**Background**

We are a small hobby brand. We sell steering and winch actuators through shops and online to drivers of model crawlers and boats, and to builders of small robot arms. Our customers' servos fail from water, stripped teeth and heat. We need a waterproof metal-gear RC servo of standard size that drops into the bays they already have.

**Goals**

- Stall torque 45 kg-cm (4.41 N m) and 60 degrees in 0.09 s without load, both at 8.4 V.
- Travel 270 degrees.
- Hold 1.47 N m for five minutes, starting cold at room temperature.
- Bear the full stall torque as a one-sided pull from a link 19 mm off the output axis, in any direction.

**Constraints**

- Bay: opening 40.5 x 20.5 mm, with a notch for the lead 9 mm wide and 1 mm deep at the output end. Four 4.5 mm fixing holes on 48.5 x 10 mm. The chassis pocket is 25 mm deep below the mounting face, with 10 mm of free room at the output end for the lead.
- Output axis on the centreline, 10.25 mm from the bay's middle. Output end 40.5 mm above the base, with the 25-tooth, 5.9 mm spline and M3 thread that existing horns fit.
- A horn is supplied, with M3 holes 15.5 and 19 mm from the axis.
- Mass up to 100 g with horn and lead.
- Supply 6 to 8.4 V, up to 35 W in normal work. Lead 300 mm long, with the three-way 2.54 mm receiver plug.
- IP67; -20 to +60 °C.
- 5,000 a year, at a works cost of at most 55 euros, for a shop price near 140 euros.

The designer's answer:

**What the torque and the bay ask for**

The horn's pull at stall is 4.41 N m / 19 mm = 232 N. It acts at the spline's end, outside the case. The working load is a third of that.

At 0.09 s for 60 degrees the output turns at 111 rpm. Small motors that give enough torque run near 39,000 rpm, so the reduction must be about 350:1. All of it has to fit a body 20 mm wide.

**Four choices that set the layout**

| Choice | Taken | Rejected | Why it loses |
|---|---|---|---|
| Motor | brushed coreless, upright | brushless | needs six switches and rotor sensing where four switches do; that works against the 55 euros |
| Reduction | four spur meshes | three | after 7.3:1 at the motor, two meshes of 6.9:1 remain; a 16.5 mm output wheel then needs a 2.4 mm pinion, thinner than its 2.5 mm pin |
| Case metal | aluminium | stainless steel | about 36 g of aluminium becomes 36 x 7.9 / 2.7 = 105 g, over the limit by itself |
| Case process | milled | die cast | bearing seats, lips and seal rebates need milling anyway, and 5,000 sets would carry three dies |

**Spending 40.5 mm of height**

The bottom cover takes 7 mm, the middle case 17.6, the top cover 11.6, the shaft boss 1 and the free spline 3.3. The ears belong to the top cover, so the mounting face is the upper joint, 24.6 mm above the base.

A deck in the middle case separates gears from motor. Under it fits a motor 19 mm long, with 0.3 mm left above the floor. Its diameter is 16 mm. A 17 mm can in a 17.3 mm tub would leave the bottom cover's locating lip 0.05 mm thick; now it has 0.55 mm.

**Gears on two pins**

The meshes are 7:51, 12:51, 10:37 and 11:33, or 344:1. The first and third compound gears share a 2.5 mm pin at the centre. The second turns on a 1.5 mm pin above the motor.

That pin stands 0.9 mm beyond the motor's axis. On the axis itself, its seat would break into the first wheel's recess; here the wall is 0.85 mm.

Torque at the motor:

- Stall needs 4.41 / 344 = 12.8 mN m before losses.
- The motor gives 21 mN m, and I expect 19 behind lead and bridge.
- With an estimated 72% through the greased train, the output wheel gets 19 x 344 x 0.72 = 4.7 N m.

The last mesh carries 4.41 / 0.00825 = 535 N at the pitch circle. So it has module 0.5, a 4.2 mm wheel face and 25-degree teeth. The output wheel is 17.1 mm across in a 17.5 mm pocket, so it cannot grow.

Each compound gear is a pinion whose teeth, turned down, run on through the wheel. The teeth carry the torque and the light press only centres the wheel.

**The output shaft and its horn**

A bronze bush in the top cover and a ball bearing in the deck, both 6 x 13 x 3.5 mm, stand 13.5 mm apart, with the wheel about midway. The mesh pushes with 4.41 / (0.00825 x cos 25°) = 590 N, about 300 N on each. The horn's pull adds 232 x 20.15 / 13.5 = 346 N to the upper one. In the worst direction that is about 650 N, and a ball bearing of this size has a static rating of only 440 N. The bush takes it at 650 / (6 x 3.5) = 31 MPa, which bronze bears: CuSn8 bushes take about 40 MPa while turning. Its friction may cost 0.1 x 650 x 0.003 = 0.2 N m.

The bush slides onto the shaft before the shaft ring. If it were pressed into the cover, the ring would have to go in first, and the spline would pass it squeezed. Loose in its seat, the bush still doesn't turn there, as friction grips it at a larger radius than at the bore.

At the spline's root, 5.24 mm across with the M3 thread inside, torsion is about 175 MPa at stall. The horn's pull adds 67 MPa of bending, which makes about 310 MPa together. Hardened 420 yields near 1,300 MPa, so it bears that, with room for the grooves' notches.

A 2 mm lip on the deck enters the top cover with 0.02 mm of play a side, to line up the bearing and pin seats.

**Keeping water out**

- Shaft: a 6 x 1 mm O-ring in a 0.83 mm gap, squeezed 17%.
- Case joints: a 0.6 mm cord in a 0.48 mm rebate, squeezed 20%. Both rings run inside the screws, so the screw threads lie outside the sealed space.
- Case screw heads: a small O-ring under each.
- Lead: a rubber grommet, with the cores bonded in. It stands 1 mm out of the end wall, inside the bay's notch.

**Getting heat out**

Thermal paste fills the 0.05 mm between motor and case. A silicone pad takes the bridge's heat from the board to a pedestal in the bottom cover. The sealed case sheds only about 3 W, so holding time is limited by heat. A shunt and a thermistor let the controller limit the current to 10 A, cut it to 2 A after 0.6 s of full stall, and lower it as the motor nears 85 °C. The controller's program and the board's parts aren't in the model yet.

**Position, board and wires**

An endless potentiometer with a 330-degree track sits under the deck, keyed to the output shaft. It covers the 270 degrees without a mechanical stop, so a horn pushed past its travel strikes nothing inside.

The board lies beside the motor at the lower joint. Two wires run to the motor and three to the potentiometer, in loops long enough to solder with the bottom cover lying beside the case. The 22 AWG lead leaves at the output end.

**Materials and processes**

| Pieces | Material | Process |
|---|---|---|
| Top cover, middle case, bottom cover | aluminium 6061-T6 | milled, anodised |
| Horn | aluminium 7075-T6 | milled, socket broached, anodised |
| Output gear | stainless 420 | turned, hobbed, spline milled, hardened, ground |
| Three pinions | stainless 420 | turned, hobbed, hardened, ground; bores lapped |
| Second and third wheels | stainless 420 | turned, broached, hobbed, hardened |
| First wheel | stainless 303 | turned, broached, hobbed |
| Motor pinion | brass C360 | turned, hobbed |
| Three pin bushes | brass C360 | turned, reamed |
| Shaft bush | bronze CuSn8 | turned, reamed |
| Sensor coupling | acetal | injection moulded |
| Grommet | NBR | moulded |
| Thermal pad; label | silicone; PET | die-cut |
| Board | FR4 | four layers, reflowed |

The first wheel stays soft because its teeth see only about 21 / 1.04 = 20 N. Milling asks for round pocket corners and for seats that open toward a joint face. Motor, potentiometer, ball bearing, pins, screws, O-rings and plugged lead are bought.

**Closing it up, and opening it again**

1. Press the deck bush, end pin, lower bearing and centre pin into the middle case.
2. Fit the motor from below, then the potentiometer.
3. Drop in the first gear, second gear, output gear and third gear, all greased.
4. Add the shaft bush, case ring and shaft ring, then the top cover with its two pin bushes.
5. Draw the grommet and lead into the bottom cover; add pad, ring and board. Solder the remaining wires and close.

Four screws open the electronics and four others open the gears.

**Check against the brief**

- Stall torque: to be tested; 4.7 N m estimated before the shaft bush's friction. That takes 0.1 N m under the mesh's push alone, and 0.2 N m with a one-sided pull, which leaves 4.7 - 0.2 = 4.5 N m. The margin is then 2%, and rests on the train's efficiency. Below 71% the servo needs a stronger motor, as more reduction would cost the speed.
- Speed: to be tested; 39,000 / 344 gives 0.088 s before friction, a thin margin. If friction takes more than 2% of the speed, the motor must run faster at the same torque.
- Travel 270 degrees: met by gears and sensor; the controller sets the ends.
- Holding 1.47 N m: to be tested; about six minutes estimated from cold, less in hot surroundings. Without time limit I expect only 0.95 N m. The shaft bush doesn't lower these figures: at standstill its friction helps to hold.
- Full pull at 19 mm in any direction: met on paper for a link level with the spline's end, but not for one on top of the horn. The bronze bush carries the 650 N at 31 MPa, where a ball bearing would stand only 440 N. The lower bearing gets at most 590 x 6.55 / 13.5 + 232 x 6.65 / 13.5 = 400 N, within its 440 N. It reaches 440 N with the link's middle 2.3 mm above the spline's end, only 0.9 mm above the supplied horn. Most links on top of that horn sit higher, so the lower bearing must get a higher static rating before release.
- Opening, fixing holes and output position: met; body 40 x 20 mm, lowered in with the lead end first, 4.5 mm holes on 48.5 x 10 mm, axis 10.25 mm from the middle.
- Pocket depth: met, 24.6 mm. Room for the lead: met; turned upward at a 4.3 mm radius it takes 1 + 4.3 + 0.7 = 6 mm of the 10. Height: met, 40.5 mm.
- Horn holes, thread and spline diameter: met, with 15.5 and 19 mm, M3, and 5.9 mm with 25 teeth. The grooves have full depth over all 3.3 mm that stand free, which takes a 0.7 mm cutter and slow milling. A 2 mm cutter needs 0.83 mm to run out and would leave only 2.85 mm, so horns with longer teeth would not seat fully. Whether 3.3 mm seats the common horns has to be tried.
- Mass: met on paper. The design mass is 79 g; my fuller tally with horn, plug and lead is 89 g, to be weighed.
- Supply of 6 to 8.4 V, 35 W: to be tested. The working torque puts about 220 N on the shaft bush, whose friction adds 0.1 x 220 x 0.003 = 0.07 N m. Together they need about 3.1 A, or 29 W with free-running current. Stall draws up to 9.6 A, while the plug's contacts bear 3 A continuously. So the controller allows more than 3 A in the lead only for seconds, also short of full stall. The five-minute hold stays below that: at standstill the bridge steps the voltage down, and the motor's 3 A take 3² x 8.4 / 9.6 = 7.9 W, or 1.3 A from a 6 V supply.
- Lead and plug: met; 300 mm from the case to the plug's end, three ways at 2.54 mm.
- IP67 and -20 to +60 °C: to be tested.
- 5,000 a year at 55 euros: not costed; pieces and assembly have to be priced at that number before release. The brushed motor, the absence of casting dies, the soft first wheel and the stock ball bearing, pins and seals serve it.

Tooth life is the other weak spot. At stall I estimate up to 890 MPa at the roots and 2,275 MPa on the flanks of the slow meshes, so stall must stay occasional. How many stalls the teeth stand has to be worked out and tested before release; if they are too few, the slow gears need a harder steel. Output backlash should be about 0.45 degrees, to be measured.

design.py (build123d, millimetres) builds the pieces and their assembly, and ends with product, the parts list, where each made piece names the folder of its shop programs. Its other words: bodies: what moves as one, the first standing still; joins: how the copies of a body hold; joints: a tree, each at 0 in the pose drawn; couples: gears, screws, belts and cables; cables: drawn only; order: each copy with the way it comes from, and how far; show: about six seconds of the product at work; beside: lies by the product; yearly: how many are made in a year; spec: the ratings, loads, sizes and flows of such a product; drives: what moves each axis; tools: tool points with their payload; tolerances: datums, sizes and fits that matter, by piece. Part 1 of 2:

FILE: design.py
"""Standard-size sealed servo: 45 kg-cm, 270 degrees, coreless motor, steel gears, milled aluminium case."""
import math
from collections import namedtuple

from build123d import *


# ---- Case
CASE_L, CASE_W, CASE_R = 40, 20, 1
BOTTOM_H, MIDDLE_H, TOP_H = 7, 17.6, 11.6
OVERALL_H = 40.5
DECK_Z = BOTTOM_H + MIDDLE_H  # the upper joint; heights of the top cover, middle case and gears count from it
CASE_CHAMFER, EDGE_BREAK, LEAD_IN, SMALL_LEAD_IN = 0.5, 0.1, 0.3, 0.2  # the chamfers are anodised with the rest, not cut bright afterwards
EARS_L, EAR_T, EAR_R = 54.5, 2.8, 2
MOUNT_X, MOUNT_Y, MOUNT_D, MOUNT_SLOT = 48.5, 10, 4.5, 2.2  # standard servo bay
BOSS_D, BOSS_H, BOSS_FILLET, BOSS_HOLE = 13.2, 1, 0.2, 6.5
LABEL_X, LABEL_RECESS, LABEL_RECESS_R, LABEL_DEPTH = -6, (12, 16.6), 1.1, 0.3
LABEL_SIZE, LABEL_R, LABEL_T = (10.2, 16), 1, 0.2

# ---- Case screws
SCREW_X, SCREW_Y, SCREW_D, SCREW_PITCH, SCREW_HOLE = 35.4, 15.8, 2, 0.4, 2.2
HEAD_D, HEAD_H, HEAD_KEY, HEAD_KNURLS, HEAD_KNURL_DEPTH, HEAD_FADE = 3.7, 1.8, 1.5, 36, 0.08, 0.5
RECESS, RECESS_R = 4.5, 2.2
UPPER_SCREW_L, LOWER_SCREW_L, CASE_THREAD_L = 14, 10, 5.6
CASE_DRILL_L = 7.4
SCREW_RING_CORD, SCREW_RING_SEAT_D, SCREW_RING_SEAT_H = 0.4, 2.9, 0.33  # the head bears on the ledge round this seat

# ---- Axes, along x
OUTPUT_X = 10.25
CENTRE_X = OUTPUT_X - 11.1
END_X = CENTRE_X - 9.5
MOTOR_X = CENTRE_X - 8.6
TRAVEL = 270  # set by the controller; gear and potentiometer turn all round, so a horn that is forced further harms nothing

# ---- Case joints: a lip enters a register, and an O-ring lies round its foot
REGISTER_R = 8.75
DECK_LIP_R, DECK_LIP_H, RING_LIP_H = REGISTER_R - 0.02, 2, 0.4  # it lines the cover's seats up with the deck's; under the output wheel it only backs the ring
BOTTOM_LIP_R, BOTTOM_LIP_H, BOTTOM_OVAL_X = REGISTER_R - 0.05, 1.3, 9.9
CASE_RING_CORD, REBATE_R, REBATE_H = 0.6, 9.48, 0.48

# ---- Gear train: involute teeth, 344:1 in four meshes, 25 degrees in the two slow ones
Gear = namedtuple("Gear", "module teeth shift tip_d face angle backlash")  # the backlash comes off each tooth
MOTOR_PINION = Gear(0.3, 7, 0.6, 2.93, 2.2, 20, 0.02)
FIRST_WHEEL = Gear(0.3, 51, -0.92, 15.3, 0.9, 20, 0.02)
FIRST_PINION = Gear(0.3, 12, 0.9, 4.6, 1.8, 20, 0.02)
SECOND_WHEEL = Gear(0.3, 51, -0.73, 15.46, 1.3, 20, 0.02)
SECOND_PINION = Gear(0.4, 10, 0.6, 5.15, 2.8, 25, 0.015)
THIRD_WHEEL = Gear(0.4, 37, -0.34, 15.3, 2.2, 25, 0.015)
THIRD_PINION = Gear(0.5, 11, 0.6, 6.96, 4.5, 25, 0.01)
OUTPUT_WHEEL = Gear(0.5, 33, -0.4, 17.1, 4.2, 25, 0.01)
SPLINE_TEETH, SPLINE_D, SPLINE_ROOT_D, SPLINE_L = 25, 5.9, 5.24, 3.7  # 25T servo spline, with grooves of 90 degrees
FIRST_SPIGOT, SECOND_SPIGOT, THIRD_SPIGOT = (4.1, 0.95), (4.4, 2.6), (6, 2.35)  # turned-down teeth that key the wheels
PRESS, BUSH_PRESS, PIN_PRESS = 0.02, 0.03, 0.01  # the first holds the motor pinion, on a shaft that is sold 0.005 to 0.01 under its size
KEYED_PRESS = 0.02  # more would close the pinions onto their pins
FIRST_Z = -2.2
FIRST_WHEEL_Z = FIRST_Z + FIRST_SPIGOT[1] - FIRST_WHEEL.face
THIRD_Z = FIRST_Z + FIRST_SPIGOT[1] + FIRST_PINION.face
THIRD_WHEEL_Z = THIRD_Z + THIRD_PINION.face
SECOND_WHEEL_Z, MOTOR_PINION_Z, OUTPUT_Z = -1, -3.2, 0.6
HUB_STEPS, HUB_HOLLOW_D, HUB_HOLLOW_H = ((8, 4), (6.4, 5.6)), 6.2, 3.1  # the second wheel's raised hub
CENTRE_PIN_D, CENTRE_PIN_L, END_PIN_D, END_PIN_L = 2.5, 14, 1.5, 10
PIN_PLAY, UNIT_PLAY = 0.01, 0.03  # of gears and cover bushes on the pins, and inside the bought units

# ---- Output shaft and its bearings: one in the cover and one in the deck, with the wheel midway between them
Bearing = namedtuple("Bearing", "bore outside width inner_ring outer_ring")
BEARING = Bearing(6, 13, 3.5, 8, 11)  # 686, open; the bronze bush in the cover shares its size
UPPER_BEARING_Z, LOWER_BEARING_Z = 7.5, -6  # their undersides
SLIP, END_PLAY, BEARING_PRESS = 0.01, 0.1, 0.01
JOURNAL_D, UPPER_SEAT_D, LOWER_SEAT_D = BEARING.bore - SLIP, BEARING.outside + SLIP, BEARING.outside - BEARING_PRESS
SHOULDER_D, SHOULDER_FILLET = 6.5, 0.5
SHAFT_L, SHAFT_END = OVERALL_H - DECK_Z - OUTPUT_Z, LOWER_BEARING_Z + END_PLAY - OUTPUT_Z  # these four count from the wheel's underside
UPPER_SHOULDER, LOWER_SHOULDER = UPPER_BEARING_Z - END_PLAY - OUTPUT_Z, LOWER_BEARING_Z + BEARING.width - OUTPUT_Z
SPLINE_CUTTER_D, SPLINE_FULL_L = 0.7, 3.3  # too fine for a hob, the grooves are milled one by one and run out inside the boss, above the seal
SPLINE_CHAMFER, HORN_THREAD_D, HORN_THREAD_PITCH, HORN_THREAD_SINK = 0.4, 3, 0.5, 3.8
HORN_THREAD_L, HORN_DRILL_L = 5.5, 7.2
KEY_POCKET, KEY_POCKET_R, KEY_DEPTH, COUPLING_PRESS = (4.2, 3), 1, 2, 0.06  # pocket for the sensor's coupling
GATE_RELIEF = (4.2, 1.8)  # across the pocket, for the stub of the coupling's gate
COUPLING_ROOM, RIB_R, RIB_PITCH, RIB_CRUSH = 0.2, 0.2, 1.4, 0.04  # its hole, and the ribs that take up the backlash
SHAFT_RING_CORD, SHAFT_RING_SEAT_D, SHAFT_RING_SEAT_H = 1, 7.65, 1.25  # the shaft bush closes this gland from below

# ---- Pin bushes: their flanges are the gears' thrust faces
Bush = namedtuple("Bush", "bore seat length")
BUSH_CLOSES = 0.01  # a bore shrinks by this as its bush is pressed in
DECK_BUSH = Bush(CENTRE_PIN_D - PIN_PRESS, 4.2, 1.6)
COVER_BUSH = Bush(CENTRE_PIN_D + PIN_PLAY + BUSH_CLOSES, 4.2, 2.3)
END_BUSH = Bush(END_PIN_D + PIN_PLAY + BUSH_CLOSES, 3.2, 2.3)
FLANGE_W, FLANGE_T = 0.5, 0.2
REAM_STOCK, REAM_CLEAR = 0.1, 0.5  # a reamed seat is drilled this much narrower and deeper

# ---- Inside of the top cover
CEILING = THIRD_WHEEL_Z + THIRD_SPIGOT[1] + END_PLAY + FLANGE_T
SEAT_TOP = UPPER_BEARING_Z + BEARING.width
SEAT_RELIEF_D, SEAT_RELIEF_H = 10.6, 0.15
ROOF, ROOF_R, ROOF_END, BUSH_BOSS_D, ROOF_CORNER = 10.5, 7.4, 3.2, 6.2, 1.6

# ---- Deck and underside of the middle case
WHEEL_RECESS_R, FIRST_FLOOR, SECOND_FLOOR = 7.9, FIRST_Z - FLANGE_T, -1.25
PIN_BOSS_D, END_SEAT_Z, CENTRE_PIN_Z = 5.6, 0, -4.1  # the boss is as high as the lip; the centre pin stands on the floor of its seat
END_PIN_Z, JIG_DRILL_ANGLE = END_SEAT_Z - 0.09, 118  # the end pin stands in the drill's point
DECK_RELIEF_H = 0.3  # under the lower bearing's inner ring
DECK_UNDER, PILOT_DEPTH, PINION_POCKET_D, PINION_POCKET_TOP = -4.5, 1.1, 3.5, -0.75
BAY_R, BAY_START, BAY_CORNER, BAY_TOP = 8.05, -0.3, 3.2, -8.4
REGISTER_DEPTH, BOARD_POCKET_START, BOARD_CORNER = BOTTOM_LIP_H + 0.2, -1.8, 1.6
SMALL_SCREW_D, SMALL_SCREW_PITCH, SMALL_HOLE, SMALL_HEAD_D, SMALL_HEAD_H = 1.6, 0.35, 1.8, 3, 1.6  # ISO 4762 M1.6
MOTOR_SCREW_L, SENSOR_SCREW_L, MOTOR_SCREW_SEAT_D, MOTOR_SCREW_Z = 4, 5, 3.3, -2.9

# ---- Motor and potentiometer
MOTOR_D, MOTOR_L, MOTOR_PLAY, MOTOR_SHAFT_D = 16, 19, 0.1, 1  # thermal paste fills the play
PILOT_D, PILOT_H, MOTOR_CIRCLE, MOTOR_SCREW_ANGLE, MOTOR_THREAD_L = 6, 1, 10, 120, 3
MOTOR_TAG_X, MOTOR_TAG_Y, MOTOR_TAG_Z = 7.3, 6.3, -17.6
SENSOR_W, SENSOR_H, SENSOR_COLLAR_D, SENSOR_COLLAR_H, SENSOR_SHAFT_D, SENSOR_FLATS = 11.5, 3, 4.5, 1, 2.5, 1.2
SENSOR_TAG_X, SENSOR_TAG_Z, SENSOR_TAG_PITCH, SENSOR_SCREW_Y = -7.2, -0.5, 1.3, 4.4

# ---- Bottom cover, board and lead
FLOOR_T, TUB_R, TUB_END, TUB_CORNER = 0.8, 8.15, 16.8, 2.2
BOARD_T, BOARD_PLAY, BOARD_MOTOR_GAP = 1, 0.15, 0.4
BOARD_Z = BOTTOM_H + REGISTER_DEPTH
PAD_X, PAD_SIZE, PAD_R, PAD_T, PAD_SQUEEZE = 3.3, (5.2, 5.2), 1, 1, 0.2
PEDESTAL_TOP = BOARD_Z - PAD_T + PAD_SQUEEZE
LEAD_Z, LEAD_D, LEAD_PITCH = 3.5, 1.4, 2  # 22 AWG
GROMMET_SLOT, GROMMET_SQUEEZE, GROMMET_FLANGE, GROMMET_FLANGE_T = (7, 3), 0.2, 0.7, 0.8  # the flange lies inside, and takes a pull on the lead
GROMMET_BEAD, GROMMET_BEAD_T = 0.4, 1
MOTOR_WIRE_D, MOTOR_WIRE_BEND, SENSOR_WIRE_D, SENSOR_WIRE_BEND, SENSOR_WIRE_Z = 1, 3, 0.6, 1.9, 11.2
LEAD_HOLES = [(12, k * LEAD_PITCH) for k in (-1, 0, 1)]  # negative, positive and signal
MOTOR_HOLES = [(9.8, -6), (8.4, 6)]
SENSOR_HOLES = [(10.6, 2 * SENSOR_WIRE_BEND + k * SENSOR_TAG_PITCH) for k in range(3)]
POWER_HOLE_D, SENSOR_HOLE_D = 1, 0.6
PLUG_SIZE, PLUG_PITCH, PLUG_CRIMP_L = (14, 7.9, 2.6), 2.54, 4  # JR servo plug
LEAD_BEND, LEAD_HEADING, LEAD_RUN = 4.3, 110, 32
COIL_R, COIL_TURNS, TAIL_R, TAIL_TURN, TAIL_L = 17.5, 2, 7, 135, 6

# ---- Horn
HORN_HUB_R, HORN_TIP_R, HORN_T, HORN_CHAMFER = 5, 3, 2.2, 0.4
HORN_HOLES, HORN_SCREW_HOLE = (15.5, 19), 3.2
HORN_GROOVE_D, HORN_GROOVE_W, HORN_GROOVE_ANGLE = 8, 0.5, 60
HORN_BOSS_D, HORN_H, HORN_WEB = 8, 4.2, 1.4
HORN_SCREW_L, HORN_SCREW_HEAD, HORN_SCREW_AT = 6, (5.5, 3, 2.5), (-17, 14.5)
HORN_AT, HORN_HEADING = (-38.5, 1), 78


def polar(radius, degrees, x=0):
    return x + radius * math.cos(math.radians(degrees)), radius * math.sin(math.radians(degrees))


CORNERS = [(i * SCREW_X / 2, j * SCREW_Y / 2) for i in (-1, 1) for j in (-1, 1)]
MOUNT_HOLES = [(i * MOUNT_X / 2, j * MOUNT_Y / 2) for i in (-1, 1) for j in (-1, 1)]
MOTOR_SCREWS = [polar(MOTOR_CIRCLE / 2, k * MOTOR_SCREW_ANGLE, MOTOR_X) for k in (-1, 1)]
MOTOR_THREADS = [polar(MOTOR_CIRCLE / 2, angle) for angle in range(0, 360, 60)]
SENSOR_SCREWS = [(OUTPUT_X, k * SENSOR_SCREW_Y) for k in (-1, 1)]
COVER_BUSHES = [(CENTRE_X, COVER_BUSH), (END_X, END_BUSH)]
UP = (Align.CENTER, Align.CENTER, Align.MIN)
DOWN = (Align.CENTER, Align.CENTER, Align.MAX)


def level(z):
    return Plane.XY.offset(z)


def edges_at(part, z):
    return part.edges().filter_by(lambda e: abs(e.bounding_box().min.Z - z) < 1e-4 and abs(e.bounding_box().max.Z - z) < 1e-4)


def rim(part, z, d, x=0, y=0):
    """The circular edge of diameter d about (x, y) at height z."""
    return part.edges().filter_by(GeomType.CIRCLE).filter_by(lambda e: abs(2 * e.radius - d) < 1e-4 and (e.arc_center - Vector(x, y, z)).length < 1e-4)


def oval(radius, start, end):
    """Two half circles about x = start and x = end, joined."""
    with BuildSketch() as sketch:
        with Locations(((start + end) / 2, 0)):
            SlotCenterToCenter(end - start, 2 * radius)
    return sketch.sketch


def upper_oval(radius):
    """The outline of the upper joint's seal."""
    return oval(radius, -OUTPUT_X, OUTPUT_X)


def lower_oval(radius):
    """The outline of the lower joint."""
    return oval(radius, -BOTTOM_OVAL_X, BOTTOM_OVAL_X)


def register(radius):
    """The outline that locates the top cover, round the three compound gears."""
    return oval(radius, -OUTPUT_X, CENTRE_X)


def gear_pocket():
    with BuildSketch() as sketch:
        add(register(REGISTER_R))
        with Locations((OUTPUT_X, 0)):
            Circle(REGISTER_R)
    return sketch.sketch


def bay(radius, start, corner):
    """The output end of the lower oval, cut off square at x = start."""
    with BuildSketch() as sketch:
        add(lower_oval(radius))
        split(bisect_by=Plane.YZ.offset(start))
        fillet(sketch.vertices().group_by(Axis.X)[0], corner)
    return sketch.sketch


def cross_outline():
    """The end face of a cover, between the four recesses for the screw heads."""
    with BuildSketch() as sketch:
        Rectangle(CASE_L, CASE_W)
        with GridLocations(CASE_L, CASE_W, 2, 2):
            RectangleRounded(2 * RECESS, 2 * RECESS, RECESS_R, mode=Mode.SUBTRACT)
    return sketch.sketch


def root_d(gear):
    return gear.module * (gear.teeth - 2.5 + 2 * gear.shift)


def half_tooth(gear, radius):
    """Half the angle that a tooth fills at this radius, in degrees."""
    angle, pitch_r = math.radians(gear.angle), gear.module * gear.teeth / 2
    at = math.acos(min(pitch_r * math.cos(angle) / radius, 1))
    thickness = gear.module * (math.pi / 2 + 2 * gear.shift * math.tan(angle)) - gear.backlash
    return math.degrees(thickness / (2 * pitch_r) + math.tan(angle) - angle - math.tan(at) + at)


def tooth_gaps(gear):
    """All gaps of a gear, with round roots; a tooth stands on +x."""
    root, out, half_pitch = root_d(gear) / 2, gear.tip_d / 2 + 0.02, 180 / gear.teeth
    radii = [root + 0.45 * gear.module + (out - root - 0.45 * gear.module) * k / 4 for k in range(5)]
    left, right = ([polar(r, half_pitch + side * (half_pitch - half_tooth(gear, r))) for r in radii] for side in (-1, 1))
    with BuildSketch() as gap:
        with BuildLine():
            Spline(left)
            ThreePointArc(left[-1], polar(out, half_pitch), right[-1])
            Spline(right)
            ThreePointArc(left[0], polar(root, half_pitch), right[0])
        make_face()
    with BuildSketch() as gaps:
        with PolarLocations(0, gear.teeth):
            add(gap.sketch)
    return gaps.sketch


def socket_pilot(gear):
    """The drilled size of a toothed hole for this gear."""
    return math.ceil((root_d(gear) + 0.4 * gear.module) * 20) / 20


def socket_outline(gear, major_d, play=0.01):
    """Corners of the broached hole that takes this gear's teeth, out to major_d. Its tips are round, as the spigot that they press on."""
    radii = [socket_pilot(gear) / 2 + (major_d - socket_pilot(gear)) * k / 4 for k in range(3)]
    flank = [(r, half_tooth(gear, r) + math.degrees(play / r)) for r in radii]
    tip = [(major_d / 2, flank[-1][1] * k / 4) for k in range(-3, 4)]
    tooth = [(r, -a) for r, a in flank] + tip + flank[::-1]
    return [polar(r, 360 * k / gear.teeth + a) for k in range(gear.teeth) for r, a in tooth]


def socket(gear, major_d):
    with BuildSketch() as sketch:
        Polygon(*socket_outline(gear, major_d + 0.1), align=None)
        Circle(major_d / 2, mode=Mode.INTERSECT)
        Circle(socket_pilot(gear) / 2)
    return sketch.sketch


def spline_outline(play):
    """Corners of the spline's section, grown by play; a groove lies on +x."""
    root, tip = SPLINE_ROOT_D / 2 + play * math.sqrt(2), SPLINE_D / 2 + play
    half_groove = 45 - math.degrees(math.asin(root / tip / math.sqrt(2)))
    return [polar(r, 360 * k / SPLINE_TEETH + a) for k in range(SPLINE_TEETH) for r, a in ((tip, -half_groove), (root, 0), (tip, half_groove))]


def turned(profile):
    """A half section from (diameter, z) corners, to revolve about z."""
    with BuildSketch(Plane.XZ) as sketch:
        Polygon(*[(d / 2, z) for d, z in profile], align=None)
    return sketch.sketch


def drill_point(d, angle=140):
    return d / 2 / math.tan(math.radians(angle / 2))


def tapped_hole(d, pitch, thread_l, drill_l):
    """A blind tapped hole, from z = 0 down."""
    core = d - pitch
    with BuildPart() as hole:
        revolve(turned([(0, 0), (d, 0), (d, -thread_l), (core, -thread_l), (core, -drill_l), (0, -drill_l - drill_point(core))]), Axis.Z)
    return hole.part


def roof_pocket():
    """Lightens the top cover round the bosses of the two pin bushes."""
    with BuildSketch() as sketch:
        add(upper_oval(ROOF_R))
        split(bisect_by=Plane.YZ.offset(ROOF_END), keep=Keep.BOTTOM)
        with Locations((CENTRE_X + ROOF_R / 2, 0)):
            SlotCenterToCenter(ROOF_R, BUSH_BOSS_D, mode=Mode.SUBTRACT)
        fillet(sketch.vertices().group_by(Axis.X)[-1], ROOF_CORNER)
        with Locations((END_X, 0)):
            Circle(BUSH_BOSS_D / 2, mode=Mode.SUBTRACT)
    return sketch.sketch


def ear_outline():
    with BuildSketch() as sketch:
        RectangleRounded(EARS_L, CASE_W, EAR_R)
        with Locations(MOUNT_HOLES):
            Circle(MOUNT_D / 2, mode=Mode.SUBTRACT)
        with GridLocations(EARS_L, MOUNT_Y, 2, 2):
            Rectangle(EARS_L - MOUNT_X, MOUNT_SLOT, mode=Mode.SUBTRACT)
    return sketch.sketch


def make_top_cover():
    """Origin in the middle of the joint face."""
    shelf = TOP_H - HEAD_H
    with BuildPart() as ears:
        extrude(ear_outline(), EAR_T)
        chamfer(edges_at(ears, EAR_T), EDGE_BREAK)
    with BuildPart() as cover:
        with BuildSketch():
            RectangleRounded(CASE_L, CASE_W, CASE_R)
        extrude(amount=shelf)
        chamfer(edges_at(cover, shelf), EDGE_BREAK)
        with BuildSketch(level(EAR_T)):
            add(cross_outline())
        extrude(amount=TOP_H - EAR_T)
        chamfer(edges_at(cover, TOP_H), CASE_CHAMFER)
        add(ears.part)
        with Locations((OUTPUT_X, 0, TOP_H)):
            Cylinder(BOSS_D / 2, BOSS_H, align=UP)
        chamfer(rim(cover, TOP_H + BOSS_H, BOSS_D, OUTPUT_X), CASE_CHAMFER)
        fillet(rim(cover, TOP_H, BOSS_D, OUTPUT_X), BOSS_FILLET)
        with BuildSketch(level(TOP_H)):
            with Locations((LABEL_X, 0)):
                RectangleRounded(*LABEL_RECESS, LABEL_RECESS_R)
        extrude(amount=-LABEL_DEPTH, mode=Mode.SUBTRACT)
        with Locations([(x, y, shelf) for x, y in CORNERS]):
            CounterBoreHole(SCREW_HOLE / 2, SCREW_RING_SEAT_D / 2, SCREW_RING_SEAT_H)
        # gear pocket, rebate for the case ring and roof pocket
        extrude(gear_pocket(), CEILING, dir=(0, 0, 1), mode=Mode.SUBTRACT)
        extrude(upper_oval(REBATE_R), REBATE_H, mode=Mode.SUBTRACT)
        extrude(roof_pocket(), ROOF, mode=Mode.SUBTRACT)
        # seats of the bushes, the bearing and the shaft seal
        for x, bush in COVER_BUSHES:
            with Locations((x, 0, CEILING)):
                Cylinder(bush.seat / 2, bush.length, align=UP, mode=Mode.SUBTRACT)
                Cylinder((bush.seat - REAM_STOCK) / 2, bush.length + REAM_CLEAR, align=UP, mode=Mode.SUBTRACT)
            chamfer(rim(cover, CEILING, bush.seat, x), SMALL_LEAD_IN)
        with Locations((OUTPUT_X, 0, 0)):
            for d, top in cover_bores():
                Cylinder(d / 2, top, align=UP, mode=Mode.SUBTRACT)
        chamfer(rim(cover, CEILING, UPPER_SEAT_D, OUTPUT_X), LEAD_IN)
        chamfer(rim(cover, SEAT_TOP + SEAT_RELIEF_H, SHAFT_RING_SEAT_D, OUTPUT_X), SMALL_LEAD_IN)
    return cover.part


def cover_bores():
    """Diameter and top of each step round the output shaft."""
    return [(UPPER_SEAT_D, SEAT_TOP), (SEAT_RELIEF_D, SEAT_TOP + SEAT_RELIEF_H), (SHAFT_RING_SEAT_D, SEAT_TOP + SHAFT_RING_SEAT_H), (BOSS_HOLE, TOP_H + BOSS_H)]


def make_middle_case():
    """Origin in the middle of the upper joint face."""
    pin_seat, pin_pilot = END_PIN_D - PIN_PRESS, END_PIN_D - REAM_STOCK
    with BuildPart() as case:
        with BuildSketch():
            RectangleRounded(CASE_L, CASE_W, CASE_R)
        extrude(amount=-MIDDLE_H)
        chamfer(edges_at(case, 0) + edges_at(case, -MIDDLE_H), EDGE_BREAK)
        # lips, and recesses for the wheels
        extrude(upper_oval(DECK_LIP_R), RING_LIP_H)
        extrude(register(DECK_LIP_R), DECK_LIP_H)
        chamfer(edges_at(case, DECK_LIP_H), LEAD_IN)
        with Locations((OUTPUT_X, 0, RING_LIP_H)):
            Cylinder(REGISTER_R, TOP_H, align=UP, mode=Mode.SUBTRACT)
        with Locations((END_X, 0, SECOND_FLOOR)):
            Cylinder(WHEEL_RECESS_R, TOP_H, align=UP, mode=Mode.SUBTRACT)
            Cylinder(PIN_BOSS_D / 2, DECK_LIP_H - SECOND_FLOOR, align=UP)
        with Locations((CENTRE_X, 0, FIRST_FLOOR), (OUTPUT_X, 0, FIRST_FLOOR)):
            Cylinder(WHEEL_RECESS_R, TOP_H, align=UP, mode=Mode.SUBTRACT)
        # seats of the bush, the end pin and the lower bearing
        with Locations((CENTRE_X, 0, CENTRE_PIN_Z)):
            Cylinder(DECK_BUSH.seat / 2, TOP_H, align=UP, mode=Mode.SUBTRACT)
        with Locations((END_X, 0, END_SEAT_Z)):
            Cylinder(pin_seat / 2, TOP_H, align=UP, mode=Mode.SUBTRACT)
            Cone(0, pin_pilot / 2, drill_point(pin_pilot, JIG_DRILL_ANGLE), align=DOWN, mode=Mode.SUBTRACT)
        with Locations((OUTPUT_X, 0, LOWER_BEARING_Z)):
            Cylinder(LOWER_SEAT_D / 2, TOP_H, align=UP, mode=Mode.SUBTRACT)
            Cylinder(SEAT_RELIEF_D / 2, DECK_RELIEF_H, align=DOWN, mode=Mode.SUBTRACT)
            Cylinder(SENSOR_COLLAR_D / 2, LOWER_BEARING_Z - BAY_TOP, align=DOWN, mode=Mode.SUBTRACT)
        chamfer(rim(case, FIRST_FLOOR, DECK_BUSH.seat, CENTRE_X) + rim(case, DECK_LIP_H, pin_seat, END_X), EDGE_BREAK)
        chamfer(rim(case, FIRST_FLOOR, LOWER_SEAT_D, OUTPUT_X), LEAD_IN)
        # register, board ledge, sensor bay and motor bore
        for outline, depth in underside_pockets():
            with BuildSketch(level(-MIDDLE_H)):
                add(outline)
            extrude(amount=depth, mode=Mode.SUBTRACT)
        with Locations((MOTOR_X, 0, DECK_UNDER)):
            Cylinder(PILOT_D / 2, PILOT_DEPTH, align=UP, mode=Mode.SUBTRACT)
            Cylinder(PINION_POCKET_D / 2, PINION_POCKET_TOP - DECK_UNDER, align=UP, mode=Mode.SUBTRACT)
        chamfer(rim(case, DECK_UNDER, PILOT_D, MOTOR_X) + rim(case, BAY_TOP, SENSOR_COLLAR_D, OUTPUT_X), LEAD_IN)
        # screw holes
        with Locations([(x, y, SECOND_FLOOR) for x, y in MOTOR_SCREWS]):
            CounterBoreHole(SMALL_HOLE / 2, MOTOR_SCREW_SEAT_D / 2, SECOND_FLOOR - MOTOR_SCREW_Z, SECOND_FLOOR - DECK_UNDER)
        with Locations(SENSOR_SCREWS):
            Cylinder(SMALL_SCREW_D / 2, -BAY_TOP, align=DOWN, mode=Mode.SUBTRACT)
        hole = tapped_hole(SCREW_D, SCREW_PITCH, CASE_THREAD_L, CASE_DRILL_L)
        with Locations(CORNERS):
            add(hole, mode=Mode.SUBTRACT)
        with Locations([Location((x, y, -MIDDLE_H), (180, 0, 0)) for x, y in CORNERS]):
            add(hole, mode=Mode.SUBTRACT)
    return case.part


def underside_pockets():
    """Outline and depth of each pocket in the middle case's underside."""
    with BuildSketch() as motor_bore:
        with Locations((MOTOR_X, 0)):
            Circle((MOTOR_D + MOTOR_PLAY) / 2)
    return [(lower_oval(REBATE_R), REBATE_H), (lower_oval(REGISTER_R), REGISTER_DEPTH), (bay(REGISTER_R, BOARD_POCKET_START, BOARD_CORNER), REGISTER_DEPTH + BOARD_T),
            (bay(BAY_R, BAY_START, BAY_CORNER), MIDDLE_H + BAY_TOP), (motor_bore.sketch, MIDDLE_H + DECK_UNDER)]


def tub_outline():
    with BuildSketch() as sketch:
        add(lower_oval(TUB_R))
        split(bisect_by=Plane.YZ.offset(TUB_END), keep=Keep.BOTTOM)
        fillet(sketch.vertices().group_by(Axis.X)[-1], TUB_CORNER)
    return sketch.sketch


def make_bottom_cover():
    """Origin in the middle of the base."""
    with BuildPart() as cover:
        with BuildSketch(level(HEAD_H)):
            RectangleRounded(CASE_L, CASE_W, CASE_R)
        extrude(amount=BOTTOM_H - HEAD_H)
        extrude(cross_outline(), HEAD_H)
        chamfer(edges_at(cover, 0), CASE_CHAMFER)
        with Locations([Location((x, y, HEAD_H), (180, 0, 0)) for x, y in CORNERS]):
            CounterBoreHole(SCREW_HOLE / 2, SCREW_RING_SEAT_D / 2, SCREW_RING_SEAT_H)
        # lip, tub, pedestal for the thermal pad and slot for the grommet
        with BuildSketch(level(BOTTOM_H)):
            add(lower_oval(BOTTOM_LIP_R))
        extrude(amount=BOTTOM_LIP_H)
        chamfer(edges_at(cover, BOTTOM_H + BOTTOM_LIP_H), LEAD_IN)
        with BuildSketch(level(FLOOR_T)):
            add(tub_outline())
        extrude(amount=BOTTOM_H + BOTTOM_LIP_H, mode=Mode.SUBTRACT)
        with BuildSketch(level(FLOOR_T)):
            with Locations((PAD_X, 0)):
                RectangleRounded(*PAD_SIZE, PAD_R)
        extrude(amount=PEDESTAL_TOP - FLOOR_T)
        with BuildSketch(Plane.YZ.offset(CASE_L / 2)):
            with Locations((0, LEAD_Z)):
                SlotOverall(*GROMMET_SLOT)
        extrude(amount=TUB_END - CASE_L / 2 - LEAD_IN, mode=Mode.SUBTRACT)
    return cover.part


def horn_outline():
    lean = math.degrees(math.asin((HORN_HUB_R - HORN_TIP_R) / HORN_HOLES[-1]))
    hub, tip = ([polar(r, k * (90 - lean), x) for k in (1, -1)] for r, x in ((HORN_HUB_R, 0), (HORN_TIP_R, HORN_HOLES[-1])))
    with BuildSketch() as sketch:
        with BuildLine():
            ThreePointArc(hub[0], (-HORN_HUB_R, 0), hub[1])
            Line(hub[1], tip[1])
            ThreePointArc(tip[1], (HORN_HOLES[-1] + HORN_TIP_R, 0), tip[0])
            Line(tip[0], hub[0])
        make_face()
    return sketch.sketch


HORN_GROOVE_DEPTH = drill_point(HORN_GROOVE_W, HORN_GROOVE_ANGLE)
HORN_SOCKET_PLAY, HORN_SOCKET_PILOT, HORN_SOCKET_MOUTH = 0.01, 5.4, SPLINE_D + LEAD_IN


def make_horn():
    """Origin on the axis, in the upper face."""
    with BuildPart() as horn:
        extrude(horn_outline(), HORN_T, dir=(0, 0, -1))
        chamfer(edges_at(horn, 0), HORN_CHAMFER)
        Cylinder(HORN_BOSS_D / 2, HORN_H, align=DOWN)
        revolve(turned([(HORN_GROOVE_D - HORN_GROOVE_W, 0), (HORN_GROOVE_D + HORN_GROOVE_W, 0), (HORN_GROOVE_D, -HORN_GROOVE_DEPTH)]), Axis.Z, mode=Mode.SUBTRACT)
        Hole(HORN_SCREW_HOLE / 2)
        with Locations([(x, 0) for x in HORN_HOLES]):
            Hole(HORN_THREAD_D / 2)
        with BuildSketch(level(-HORN_H)):  # socket for the 25T servo spline
            Polygon(*spline_outline(HORN_SOCKET_PLAY), align=None)
            Circle(HORN_SOCKET_PILOT / 2)
        extrude(amount=HORN_H - HORN_WEB, mode=Mode.SUBTRACT)
        revolve(turned([(0, -HORN_H), (HORN_SOCKET_MOUTH, -HORN_H), (0, HORN_SOCKET_MOUTH / 2 - HORN_H)]), Axis.Z, mode=Mode.SUBTRACT)
    return horn.part


def upper_profile():
    """Outside of the output gear's blank, from the spline's end to the wheel's tips, as (diameter, z)."""
    spline_z = SHAFT_L - SPLINE_L
    return [(SPLINE_D - 2 * SPLINE_CHAMFER, SHAFT_L), (SPLINE_D, SHAFT_L - SPLINE_CHAMFER), (SPLINE_D, spline_z), (JOURNAL_D, spline_z - EDGE_BREAK), (JOURNAL_D, UPPER_SHOULDER),
            (SHOULDER_D, UPPER_SHOULDER), (SHOULDER_D, OUTPUT_WHEEL.face), (OUTPUT_WHEEL.tip_d, OUTPUT_WHEEL.face)]


def lower_profile():
    """The same from the lower journal's end."""
    return [(JOURNAL_D - 2 * LEAD_IN, SHAFT_END), (JOURNAL_D, SHAFT_END + LEAD_IN), (JOURNAL_D, LOWER_SHOULDER), (SHOULDER_D, LOWER_SHOULDER), (SHOULDER_D, 0), (OUTPUT_WHEEL.tip_d, 0)]


def spline_groove():
    """One groove, on +x: the way of an end mill's corner, which leaves its round run-out at the foot."""
    with BuildPart() as groove:
        with BuildSketch(Plane((SPLINE_ROOT_D / 2, 0, SHAFT_L), x_dir=(0, 0, 1), z_dir=(1, 1, 0))):
            with Locations((0, SPLINE_CUTTER_D / 2)):
                SlotCenterToCenter(2 * SPLINE_FULL_L, SPLINE_CUTTER_D)
        extrude(amount=SPLINE_CUTTER_D)
    return groove.part


def make_output_gear():
    """Origin on the axis, in the wheel's underside."""
    groove = spline_groove()
    with BuildPart() as gear:
        revolve(turned([(0, SHAFT_L), *upper_profile(), *lower_profile()[::-1], (0, SHAFT_END)]), Axis.Z)
        fillet(rim(gear, OUTPUT_WHEEL.face, SHOULDER_D) + rim(gear, 0, SHOULDER_D), SHOULDER_FILLET)
        with BuildSketch(level(SHAFT_END)):
            RectangleRounded(*KEY_POCKET, KEY_POCKET_R)
            SlotOverall(*GATE_RELIEF, rotation=90)
        extrude(amount=KEY_DEPTH, mode=Mode.SUBTRACT)
        with Locations((0, 0, SHAFT_L)):
            add(tapped_hole(HORN_THREAD_D, HORN_THREAD_PITCH, HORN_THREAD_L, HORN_DRILL_L), mode=Mode.SUBTRACT)
        chamfer(rim(gear, SHAFT_L, HORN_THREAD_D), (HORN_THREAD_SINK - HORN_THREAD_D) / 2)
        extrude(tooth_gaps(OUTPUT_WHEEL), OUTPUT_WHEEL.face, dir=(0, 0, 1), mode=Mode.SUBTRACT)
        with PolarLocations(0, SPLINE_TEETH):
            add(groove, mode=Mode.SUBTRACT)
    return gear.part


def make_sensor_coupling():
    """Keyed into the output gear; four crush ribs grip the flats of the potentiometer's shaft. Origin in the mouth."""
    slot_w, rib_y = SENSOR_FLATS + COUPLING_ROOM, SENSOR_FLATS / 2 - RIB_CRUSH + RIB_R
    with BuildSketch() as hole:
        Circle((SENSOR_SHAFT_D + COUPLING_ROOM) / 2)
        Rectangle(KEY_POCKET[0], slot_w, mode=Mode.INTERSECT)
    rib = crush_rib()
    with BuildPart() as coupling:
        with BuildSketch():
            RectangleRounded(*[size + COUPLING_PRESS for size in KEY_POCKET], KEY_POCKET_R + COUPLING_PRESS / 2)
            add(hole.sketch, mode=Mode.SUBTRACT)
        extrude(amount=KEY_DEPTH)
        with GridLocations(RIB_PITCH, 2 * rib_y, 2, 2):
            add(rib)
    return coupling.part


def crush_rib():
    """A crush rib, pointed toward the mouth."""
    with BuildPart() as rib:
        revolve(turned([(0, 0), (2 * RIB_R, 2 * RIB_R), (2 * RIB_R, KEY_DEPTH), (0, KEY_DEPTH)]), Axis.Z)
    return rib.part


def pinion_profile(gear, spigot):
    """Outside of a pinion's blank, from the spigot's end to the other, as (diameter, z)."""
    d, length = spigot
    return [(d - 2 * SMALL_LEAD_IN, 0), (d, SMALL_LEAD_IN), (d, length), (gear.tip_d, length), (gear.tip_d, length + gear.face)]


def pinion(gear, spigot, pin_d):
    """Origin in the spigot's end. The teeth run on through the spigot, and key the wheel."""
    length, bore = spigot[1] + gear.face, pin_d + PIN_PLAY
    with BuildPart() as part:
        revolve(turned([(bore, 0), *pinion_profile(gear, spigot), (bore, length)]), Axis.Z)
        extrude(tooth_gaps(gear), length, dir=(0, 0, 1), mode=Mode.SUBTRACT)
    return part.part


def flat_wheel(gear, its_pinion, spigot):
    with BuildPart() as wheel:
        Cylinder(gear.tip_d / 2, gear.face, align=UP)
        extrude(socket(its_pinion, spigot[0] - KEYED_PRESS), gear.face, dir=(0, 0, 1), mode=Mode.SUBTRACT)
        extrude(tooth_gaps(gear), gear.face, dir=(0, 0, 1), mode=Mode.SUBTRACT)
    return wheel.part


def make_first_pinion():
    return pinion(FIRST_PINION, FIRST_SPIGOT, CENTRE_PIN_D)


def make_second_pinion():
    return pinion(SECOND_PINION, SECOND_SPIGOT, END_PIN_D)


def make_third_pinion():
    return pinion(THIRD_PINION, THIRD_SPIGOT, CENTRE_PIN_D)


def make_first_wheel():
    return flat_wheel(FIRST_WHEEL, FIRST_PINION, FIRST_SPIGOT)


def make_third_wheel():
    return flat_wheel(THIRD_WHEEL, THIRD_PINION, THIRD_SPIGOT)


def make_second_wheel():
    """Its raised hub stands over the deck's pin boss."""
    with BuildPart() as wheel:
        for d, height in ((SECOND_WHEEL.tip_d, SECOND_WHEEL.face), *HUB_STEPS):
            Cylinder(d / 2, height, align=UP)
        Cylinder(HUB_HOLLOW_D / 2, HUB_HOLLOW_H, align=UP, mode=Mode.SUBTRACT)
        extrude(socket(SECOND_PINION, SECOND_SPIGOT[0] - KEYED_PRESS), HUB_STEPS[-1][1], dir=(0, 0, 1), mode=Mode.SUBTRACT)
        extrude(tooth_gaps(SECOND_WHEEL), SECOND_WHEEL.face, dir=(0, 0, 1), mode=Mode.SUBTRACT)
    return wheel.part


def make_motor_pinion():
    with BuildPart() as part:
        Cylinder(MOTOR_PINION.tip_d / 2, MOTOR_PINION.face, align=UP)
        Hole((MOTOR_SHAFT_D - PRESS) / 2)
        extrude(tooth_gaps(MOTOR_PINION), MOTOR_PINION.face, dir=(0, 0, 1), mode=Mode.SUBTRACT)
    return part.part


def bush_profile(bush):
    """Outside of a bush, from the end that enters the seat, as (diameter, z)."""
    d, flange_d = bush.seat + BUSH_PRESS, bush.seat + 2 * FLANGE_W
    return [(d - 2 * SMALL_LEAD_IN, -bush.length), (d, SMALL_LEAD_IN - bush.length), (d, 0), (flange_d, 0), (flange_d, FLANGE_T)]


def pin_bush(bush):
    """Origin under the flange."""
    with BuildPart() as part:
        revolve(turned([(bush.bore, -bush.length), *bush_profile(bush), (bush.bore, FLANGE_T)]), Axis.Z)
        chamfer(rim(part, FLANGE_T, bush.bore), SMALL_LEAD_IN)
    return part.part


def make_deck_bush():
    return pin_bush(DECK_BUSH)


def make_cover_bush():
    return pin_bush(COVER_BUSH)


def make_end_bush():
    return pin_bush(END_BUSH)


def make_shaft_bush():
    """The output shaft's upper bearing, plain because the horn's pull is too much for balls. Origin in its underside."""
    with BuildPart() as bush:
        Cylinder(BEARING.outside / 2, BEARING.width, align=UP)
        Hole(BEARING.bore / 2)
        chamfer(rim(bush, 0, BEARING.outside) + rim(bush, BEARING.width, BEARING.outside), SMALL_LEAD_IN)
    return bush.part


def make_grommet():
    """Origin in the inner face of the wall; z points into the case. The bead's cone leads it through the slot."""
    wall = CASE_L / 2 - TUB_END
    grown = lambda by: [size + 2 * by for size in GROMMET_SLOT]
    with BuildPart() as grommet:
        with BuildSketch():
            SlotOverall(*grown(GROMMET_FLANGE))
        extrude(amount=GROMMET_FLANGE_T)
        fillet(edges_at(grommet, GROMMET_FLANGE_T), GROMMET_FLANGE_T / 2)
        with BuildSketch():
            SlotOverall(*grown(GROMMET_SQUEEZE))
        extrude(amount=-wall)
        with BuildSketch(level(-wall)):
            SlotOverall(*grown(GROMMET_BEAD))
        extrude(amount=-GROMMET_BEAD_T)
        chamfer(edges_at(grommet, -wall - GROMMET_BEAD_T), GROMMET_BEAD + SMALL_LEAD_IN)
        with GridLocations(LEAD_PITCH, 0, 3, 1):
            Hole(LEAD_D / 2)
    return grommet.part


def board_outline():
    with BuildSketch() as sketch:
        add(bay(REGISTER_R - BOARD_PLAY, BOARD_POCKET_START + BOARD_PLAY, BOARD_CORNER))
        with Locations((MOTOR_X, 0)):
            Circle(MOTOR_D / 2 + BOARD_MOTOR_GAP, mode=Mode.SUBTRACT)
    return sketch.sketch


def make_control_board():
    with BuildPart() as board:
        extrude(board_outline(), BOARD_T)
        with Locations(LEAD_HOLES + MOTOR_HOLES):
            Hole(POWER_HOLE_D / 2)
        with Locations(SENSOR_HOLES):
            Hole(SENSOR_HOLE_D / 2)
    return board.part


def make_thermal_pad():
    with BuildPart() as pad:
        with BuildSketch():
            RectangleRounded(*PAD_SIZE, PAD_R)
        extrude(amount=PAD_T)
    return pad.part


def make_label():
    with BuildPart() as label:
        with BuildSketch():
            RectangleRounded(*LABEL_SIZE, LABEL_R)
        extrude(amount=LABEL_T)
    return label.part


# ---- Bought parts
def make_motor_stator():
    """Can, end caps, fixed magnet and solder tags. Origin in the mounting face."""
    bore, cup_room, magnet, cap, brush_cap = MOTOR_SHAFT_D + UNIT_PLAY, 14.4, 12, MOTOR_THREAD_L + 0.4, 2
    magnet_end = -MOTOR_L + brush_cap + 2
    with BuildPart() as stator:
        revolve(turned([(bore, PILOT_H), (PILOT_D - SLIP, PILOT_H), (PILOT_D - SLIP, 0), (MOTOR_D, 0), (MOTOR_D, -MOTOR_L), (0, -MOTOR_L), (0, -MOTOR_L + brush_cap / 2), (bore, -MOTOR_L + brush_cap / 2),
                        (bore, -MOTOR_L + brush_cap), (cup_room, -MOTOR_L + brush_cap), (cup_room, -cap), (magnet, -cap), (magnet, magnet_end), (bore, magnet_end)]), Axis.Z)
        chamfer(rim(stator, 0, MOTOR_D) + rim(stator, -MOTOR_L, MOTOR_D) + rim(stator, PILOT_H, PILOT_D - SLIP), LEAD_IN)
        with Locations(MOTOR_THREADS):
            Cylinder(SMALL_SCREW_D / 2, MOTOR_THREAD_L, align=DOWN, mode=Mode.SUBTRACT)
        with Locations([(MOTOR_TAG_X, k * MOTOR_TAG_Y, MOTOR_TAG_Z) for k in (-1, 1)]):
            Box(3, 1.5, 0.4, align=(Align.MAX, Align.CENTER, Align.CENTER))
    return stator.part


def make_motor_rotor():
    """Shaft, commutator disc and cup winding."""
    end, disc, cup_top, cup = MOTOR_PINION_Z + MOTOR_PINION.face - DECK_UNDER, -MOTOR_L + 2.4, -MOTOR_THREAD_L - 0.8, (12.4, 14)
    with BuildPart() as rotor:
        revolve(turned([(0, end), (MOTOR_SHAFT_D, end), (MOTOR_SHAFT_D, disc + 1.2), (cup[0], disc + 1.2), (cup[0], cup_top), (cup[1], cup_top), (cup[1], disc),
                        (MOTOR_SHAFT_D, disc), (MOTOR_SHAFT_D, -MOTOR_L + 1.1), (0, -MOTOR_L + 1.1)]), Axis.Z)
        chamfer(rim(rotor, end, MOTOR_SHAFT_D), EDGE_BREAK)
    return rotor.part


def make_potentiometer_body():
    """Origin in the mounting face."""
    with BuildPart() as body:
        with BuildSketch():
            RectangleRounded(SENSOR_W, SENSOR_W, 1.5)
        extrude(amount=-SENSOR_H)
        Cylinder((SENSOR_COLLAR_D - UNIT_PLAY) / 2, SENSOR_COLLAR_H, align=UP)
        with Locations((0, 0, 1 - SENSOR_H)):
            Cylinder((SENSOR_SHAFT_D + UNIT_PLAY) / 2, 2 * SENSOR_H, align=UP, mode=Mode.SUBTRACT)
        with Locations([(x - OUTPUT_X, y) for x, y in SENSOR_SCREWS]):
            Hole(SMALL_HOLE / 2)
        with Locations([(SENSOR_TAG_X, -k * SENSOR_TAG_PITCH, SENSOR_TAG_Z) for k in range(3)]):
            Box(2, 0.8, 0.3, align=(Align.MIN, Align.CENTER, Align.CENTER))
    return body.part


def make_potentiometer_shaft():
    flats_z = OUTPUT_Z + SHAFT_END - LEAD_IN - BAY_TOP
    with BuildPart() as shaft:
        with Locations((0, 0, 1 - SENSOR_H)):
            Cylinder(SENSOR_SHAFT_D / 2, flats_z + KEY_DEPTH + SENSOR_H - 1, align=UP)
        chamfer(rim(shaft, flats_z + KEY_DEPTH, SENSOR_SHAFT_D), LEAD_IN)
        with Locations([(0, k * (SENSOR_FLATS + SENSOR_SHAFT_D) / 2, flats_z) for k in (-1, 1)]):
            Box(SENSOR_SHAFT_D, SENSOR_SHAFT_D, KEY_DEPTH, align=UP, mode=Mode.SUBTRACT)
    return shaft.part


def make_inner_ring():
    with BuildPart() as ring:
        Cylinder(BEARING.inner_ring / 2, BEARING.width, align=UP)
        Hole(BEARING.bore / 2)
    return ring.part


def make_outer_ring():
    """With its balls and cage as one band, set back from both faces."""
    b, band = BEARING, BEARING.inner_ring + 2 * UNIT_PLAY
    with BuildPart() as ring:
        revolve(turned([(b.outside, 0), (b.outside, b.width), (b.outer_ring, b.width), (b.outer_ring, b.width - LEAD_IN), (band, b.width - LEAD_IN), (band, LEAD_IN), (b.outer_ring, LEAD_IN), (b.outer_ring, 0)]), Axis.Z)
        chamfer(rim(ring, 0, b.outside) + rim(ring, b.width, b.outside), END_PLAY)
    return ring.part

def make_pin(d, length):
    with BuildPart() as pin:
        Cylinder(d / 2, length, align=UP)
        chamfer(pin.edges().filter_by(GeomType.CIRCLE), SMALL_LEAD_IN)
    return pin.part


def make_socket_screw(d, length, head_d, head_h, key, knurls=0):
    """Origin under the head."""
    with BuildPart() as screw:
        Cylinder(head_d / 2, head_h, align=UP)
        fillet(rim(screw, head_h, head_d), head_h / 6)
        Cylinder(d / 2, length, align=DOWN)
        chamfer(rim(screw, -length, d), d / 8)
        with BuildSketch(level(head_h)):
            RegularPolygon(key / 2, 6, major_radius=False)
        extrude(amount=-0.6 * head_h, mode=Mode.SUBTRACT)
        if knurls:  # straight knurl, which fades toward the underside
            root = head_d / 2 - HEAD_KNURL_DEPTH
            with BuildSketch():
                Circle(head_d)
                Polygon(*[polar(head_d / 2 - HEAD_KNURL_DEPTH * (0.1 + k % 2), 180 * k / knurls) for k in range(2 * knurls)], align=None, mode=Mode.SUBTRACT)
            extrude(amount=head_h, mode=Mode.SUBTRACT)
            revolve(turned([(2 * root - EDGE_BREAK / 2, 0), (head_d + EDGE_BREAK, 0), (head_d + EDGE_BREAK, HEAD_FADE)]), Axis.Z, mode=Mode.SUBTRACT)
    return screw.part


def make_o_ring(bore, cord):
    with BuildPart() as ring:
        Torus((bore + cord) / 2, cord / 2)
    return ring.part


def make_case_ring(outline, lip_r):
    """A round O-ring, as it lies on an oval lip."""
    radius = lip_r + CASE_RING_CORD / 2
    with BuildPart() as ring:
        with BuildSketch(Plane.YZ):
            with Locations((radius, 0)):
                Circle(CASE_RING_CORD / 2)
        sweep(path=outline(radius).wire())
    return ring.part


def make_plug():
    """Origin on the underside, where the wires enter; the sockets face +x."""
    length, width, height = PLUG_SIZE
    with BuildPart() as plug:
        Box(length, width, height, align=(Align.MIN, Align.CENTER, Align.MIN))
        chamfer(plug.edges().filter_by(Axis.X).group_by(Axis.Z)[-1], 0.6)  # the two bevels key the plug
        for x, size in ((0, LEAD_D + 0.2), (length, 1)):
            with Locations([(x, k * PLUG_PITCH, height / 2) for k in (-1, 0, 1)]):
                Box(2 * PLUG_CRIMP_L, size, size, mode=Mode.SUBTRACT)
        with Locations([(0.55 * length, k * PLUG_PITCH, height) for k in (-1, 0, 1)]):
            Box(3, 1.2, 0.6, mode=Mode.SUBTRACT)
    return plug.part


# ---- Places
def meshed(wheel, turn, toward, its_pinion):
    """How a pinion is turned to mesh with a wheel that is turned by turn, and from which it lies in the direction toward."""
    return (toward + 180 - (180 - wheel.teeth * (toward - turn)) / its_pinion.teeth) % (360 / its_pinion.teeth)


THIRD_TURN = meshed(OUTPUT_WHEEL, 0, 180, THIRD_PINION)
SECOND_TURN = meshed(THIRD_WHEEL, THIRD_TURN, 180, SECOND_PINION)
FIRST_TURN = meshed(SECOND_WHEEL, SECOND_TURN, 0, FIRST_PINION)
MOTOR_TURN = meshed(FIRST_WHEEL, FIRST_TURN, 180, MOTOR_PINION)
HORN_TILT = math.degrees(math.atan((HORN_H - HORN_T) / (HORN_HOLES[-1] + HORN_TIP_R - HORN_BOSS_D / 2)))
HORN_PLACE = Pos(*HORN_AT) * Rot(0, 0, HORN_HEADING) * Pos(HORN_BOSS_D / 2, 0) * Rot(0, HORN_TILT, 0) * Pos(-HORN_BOSS_D / 2, 0, HORN_H)
COIL_PLACE = Pos(CASE_L / 2 + GROMMET_BEAD_T, LEAD_BEND + LEAD_PITCH) * Rot(0, 0, LEAD_HEADING - 90) * Pos(LEAD_BEND + LEAD_PITCH - COIL_R, LEAD_RUN)
PLUG_PLACE = COIL_PLACE * Pos(COIL_R - TAIL_R, 0) * Rot(0, 0, TAIL_TURN + 90) * Pos(TAIL_L, -TAIL_R)


def on_deck(x, z, turn=0, y=0):
    return Location((x, y, DECK_Z + z), (0, 0, turn))


def head_down(x, y, z):
    return Location((x, y, z), (180, 0, 0))


# ---- Wiring
def route(start, heading, moves):
    """Points and directions of a wire: a move is a straight length, or (radius, degrees, axis) for a bend."""
    at, way = Vector(start), Vector(heading)
    points = [(at, way)]
    for move in moves:
        if isinstance(move, tuple):
            radius, degrees, axis = move
            centre, steps = at + Vector(axis).cross(way) * radius, math.ceil(degrees / 45)
            for _ in range(steps):
                at, way = centre + (at - centre).rotate(Axis((0, 0, 0), axis), degrees / steps), way.rotate(Axis((0, 0, 0), axis), degrees / steps)
                points.append((at, way))
        else:
            at = at + way * move
            points.append((at, way))
    return points


def wire(d, finish, points):
    return {"d": d, "finish": finish, "through": [["case", [round(v, 3) for v in at], [round(v, 3) for v in way]] for at, way in points]}


def lead_core(k):
    """From its hole in the board through the grommet and round the coil into the plug; k is -1, 0 or 1 across the ribbon."""
    x, y = LEAD_HOLES[k + 1]
    down, out = BOARD_Z + BOARD_T / 2 - LEAD_Z - LEAD_BEND, CASE_L / 2 + GROMMET_BEAD_T - x - LEAD_BEND
    points = route((x, y, BOARD_Z + BOARD_T / 2), (0, 0, -1), [down, (LEAD_BEND, 90, (0, -1, 0)), out, (LEAD_BEND + (1 - k) * LEAD_PITCH, LEAD_HEADING, (0, 0, 1))])
    for eighth in range(8 * COIL_TURNS + 1):
        angle = LEAD_HEADING - 90 + 45 * eighth
        points.append((COIL_PLACE.position + Vector(*polar(COIL_R - k * LEAD_D, angle), LEAD_Z - LEAD_D * eighth / 8), Vector(polar(1, angle + 90))))
    points += route(*points.pop(), [(TAIL_R - k * LEAD_D, TAIL_TURN, (0, 0, 1))])
    return points + route((PLUG_PLACE * Pos(0, k * PLUG_PITCH, PLUG_SIZE[2] / 2)).position, points[-1][1], [PLUG_CRIMP_L])


def motor_wire(k):
    """Round the pedestal to the board's far side: long enough to be soldered with the bottom cover lying beside the case."""
    (x, y), bend = MOTOR_HOLES[k], MOTOR_WIRE_BEND
    side = math.copysign(1, y)
    tag = Vector(MOTOR_X + MOTOR_TAG_X, -side * MOTOR_TAG_Y, DECK_Z + DECK_UNDER + MOTOR_TAG_Z)
    return route(tag, (1, 0, 0), [x - tag.X - bend, (bend, 90, (0, 0, side)), abs(y - tag.Y) - 2 * bend, (bend, 90, (side, 0, 0)), BOARD_Z + BOARD_T / 2 - tag.Z - bend])


def sensor_wire(k):
    """Folded under the potentiometer, for the same reason."""
    (x, y), bend = SENSOR_HOLES[k], SENSOR_WIRE_BEND
    tag = Vector(OUTPUT_X + SENSOR_TAG_X, -k * SENSOR_TAG_PITCH, DECK_Z + BAY_TOP + SENSOR_TAG_Z)
    return route(tag, (-1, 0, 0), [((tag.Z - SENSOR_WIRE_Z) / 2, 180, (0, -1, 0)), x + bend - tag.X, ((y - tag.Y) / 2, 180, (0, 0, 1)), (bend, 90, (0, -1, 0)),
                                   SENSOR_WIRE_Z - bend - BOARD_Z - BOARD_T / 2])


if __name__ == "__main__":
    upper_screw = make_socket_screw(SCREW_D, UPPER_SCREW_L, HEAD_D, HEAD_H, HEAD_KEY, HEAD_KNURLS)
    lower_screw = make_socket_screw(SCREW_D, LOWER_SCREW_L, HEAD_D, HEAD_H, HEAD_KEY, HEAD_KNURLS)
    motor_screw = make_socket_screw(SMALL_SCREW_D, MOTOR_SCREW_L, SMALL_HEAD_D, SMALL_HEAD_H, HEAD_KEY)
    sensor_screw = make_socket_screw(SMALL_SCREW_D, SENSOR_SCREW_L, SMALL_HEAD_D, SMALL_HEAD_H, HEAD_KEY)
    screw_ring = make_o_ring(SCREW_D, SCREW_RING_CORD)
    assembly = Compound(children=[
        on_deck(0, 0) * make_middle_case(),  # Middle case-1
        on_deck(0, 0) * make_top_cover(),  # Top cover-1
        Location((0, 0, 0)) * make_bottom_cover(),  # Bottom cover-1
        on_deck(LABEL_X, TOP_H - LABEL_DEPTH) * make_label(),  # Label-1
        *[on_deck(x, TOP_H - HEAD_H, y=y) * upper_screw for x, y in CORNERS],  # Upper case screw
        *[head_down(x, y, HEAD_H) * lower_screw for x, y in CORNERS],  # Lower case screw
        *[Location((x, y, z)) * screw_ring for z in (DECK_Z + TOP_H - HEAD_H - SCREW_RING_SEAT_H / 2, HEAD_H + SCREW_RING_SEAT_H / 2) for x, y in CORNERS],  # Screw O-ring
        on_deck(0, REBATE_H / 2) * make_case_ring(upper_oval, DECK_LIP_R),  # Case O-ring-1
        Location((0, 0, BOTTOM_H + REBATE_H / 2)) * make_case_ring(lower_oval, BOTTOM_LIP_R),  # Lower case O-ring-1
        on_deck(OUTPUT_X, SEAT_TOP + SHAFT_RING_SEAT_H - SHAFT_RING_CORD / 2) * make_o_ring(BEARING.bore, SHAFT_RING_CORD),  # Shaft O-ring-1
        on_deck(OUTPUT_X, OUTPUT_Z) * make_output_gear(),  # Output gear-1
        on_deck(OUTPUT_X, OUTPUT_Z + SHAFT_END) * make_sensor_coupling(),  # Sensor coupling-1
        on_deck(OUTPUT_X, UPPER_BEARING_Z) * make_shaft_bush(),  # Shaft bush-1
        on_deck(OUTPUT_X, LOWER_BEARING_Z) * make_inner_ring(),  # Lower bearing inner ring-1
        on_deck(OUTPUT_X, LOWER_BEARING_Z) * make_outer_ring(),  # Lower bearing outer ring-1
        on_deck(CENTRE_X, THIRD_WHEEL_Z + THIRD_SPIGOT[1], THIRD_TURN) * Rot(180, 0, 0) * make_third_pinion(),  # Third pinion-1
        on_deck(CENTRE_X, THIRD_WHEEL_Z, THIRD_TURN) * make_third_wheel(),  # Third wheel-1
        on_deck(END_X, DECK_LIP_H, SECOND_TURN) * make_second_pinion(),  # Second pinion-1
        on_deck(END_X, SECOND_WHEEL_Z, SECOND_TURN) * make_second_wheel(),  # Second wheel-1
        on_deck(CENTRE_X, FIRST_Z, FIRST_TURN) * make_first_pinion(),  # First pinion-1
        on_deck(CENTRE_X, FIRST_WHEEL_Z, FIRST_TURN) * make_first_wheel(),  # First wheel-1
        on_deck(MOTOR_X, MOTOR_PINION_Z, MOTOR_TURN) * make_motor_pinion(),  # Motor pinion-1
        on_deck(CENTRE_X, CENTRE_PIN_Z) * make_pin(CENTRE_PIN_D, CENTRE_PIN_L),  # Centre pin-1
        on_deck(END_X, END_PIN_Z) * make_pin(END_PIN_D, END_PIN_L),  # End pin-1
        on_deck(CENTRE_X, FIRST_FLOOR) * make_deck_bush(),  # Deck bush-1
        head_down(CENTRE_X, 0, DECK_Z + CEILING) * make_cover_bush(),  # Cover bush-1
        head_down(END_X, 0, DECK_Z + CEILING) * make_end_bush(),  # End bush-1
        on_deck(MOTOR_X, DECK_UNDER) * make_motor_stator(),  # Motor stator-1
        on_deck(MOTOR_X, DECK_UNDER) * make_motor_rotor(),  # Motor rotor-1
        *[on_deck(x, MOTOR_SCREW_Z, y=y) * motor_screw for x, y in MOTOR_SCREWS],  # Motor screw, thread lock
        on_deck(OUTPUT_X, BAY_TOP) * make_potentiometer_body(),  # Potentiometer body-1
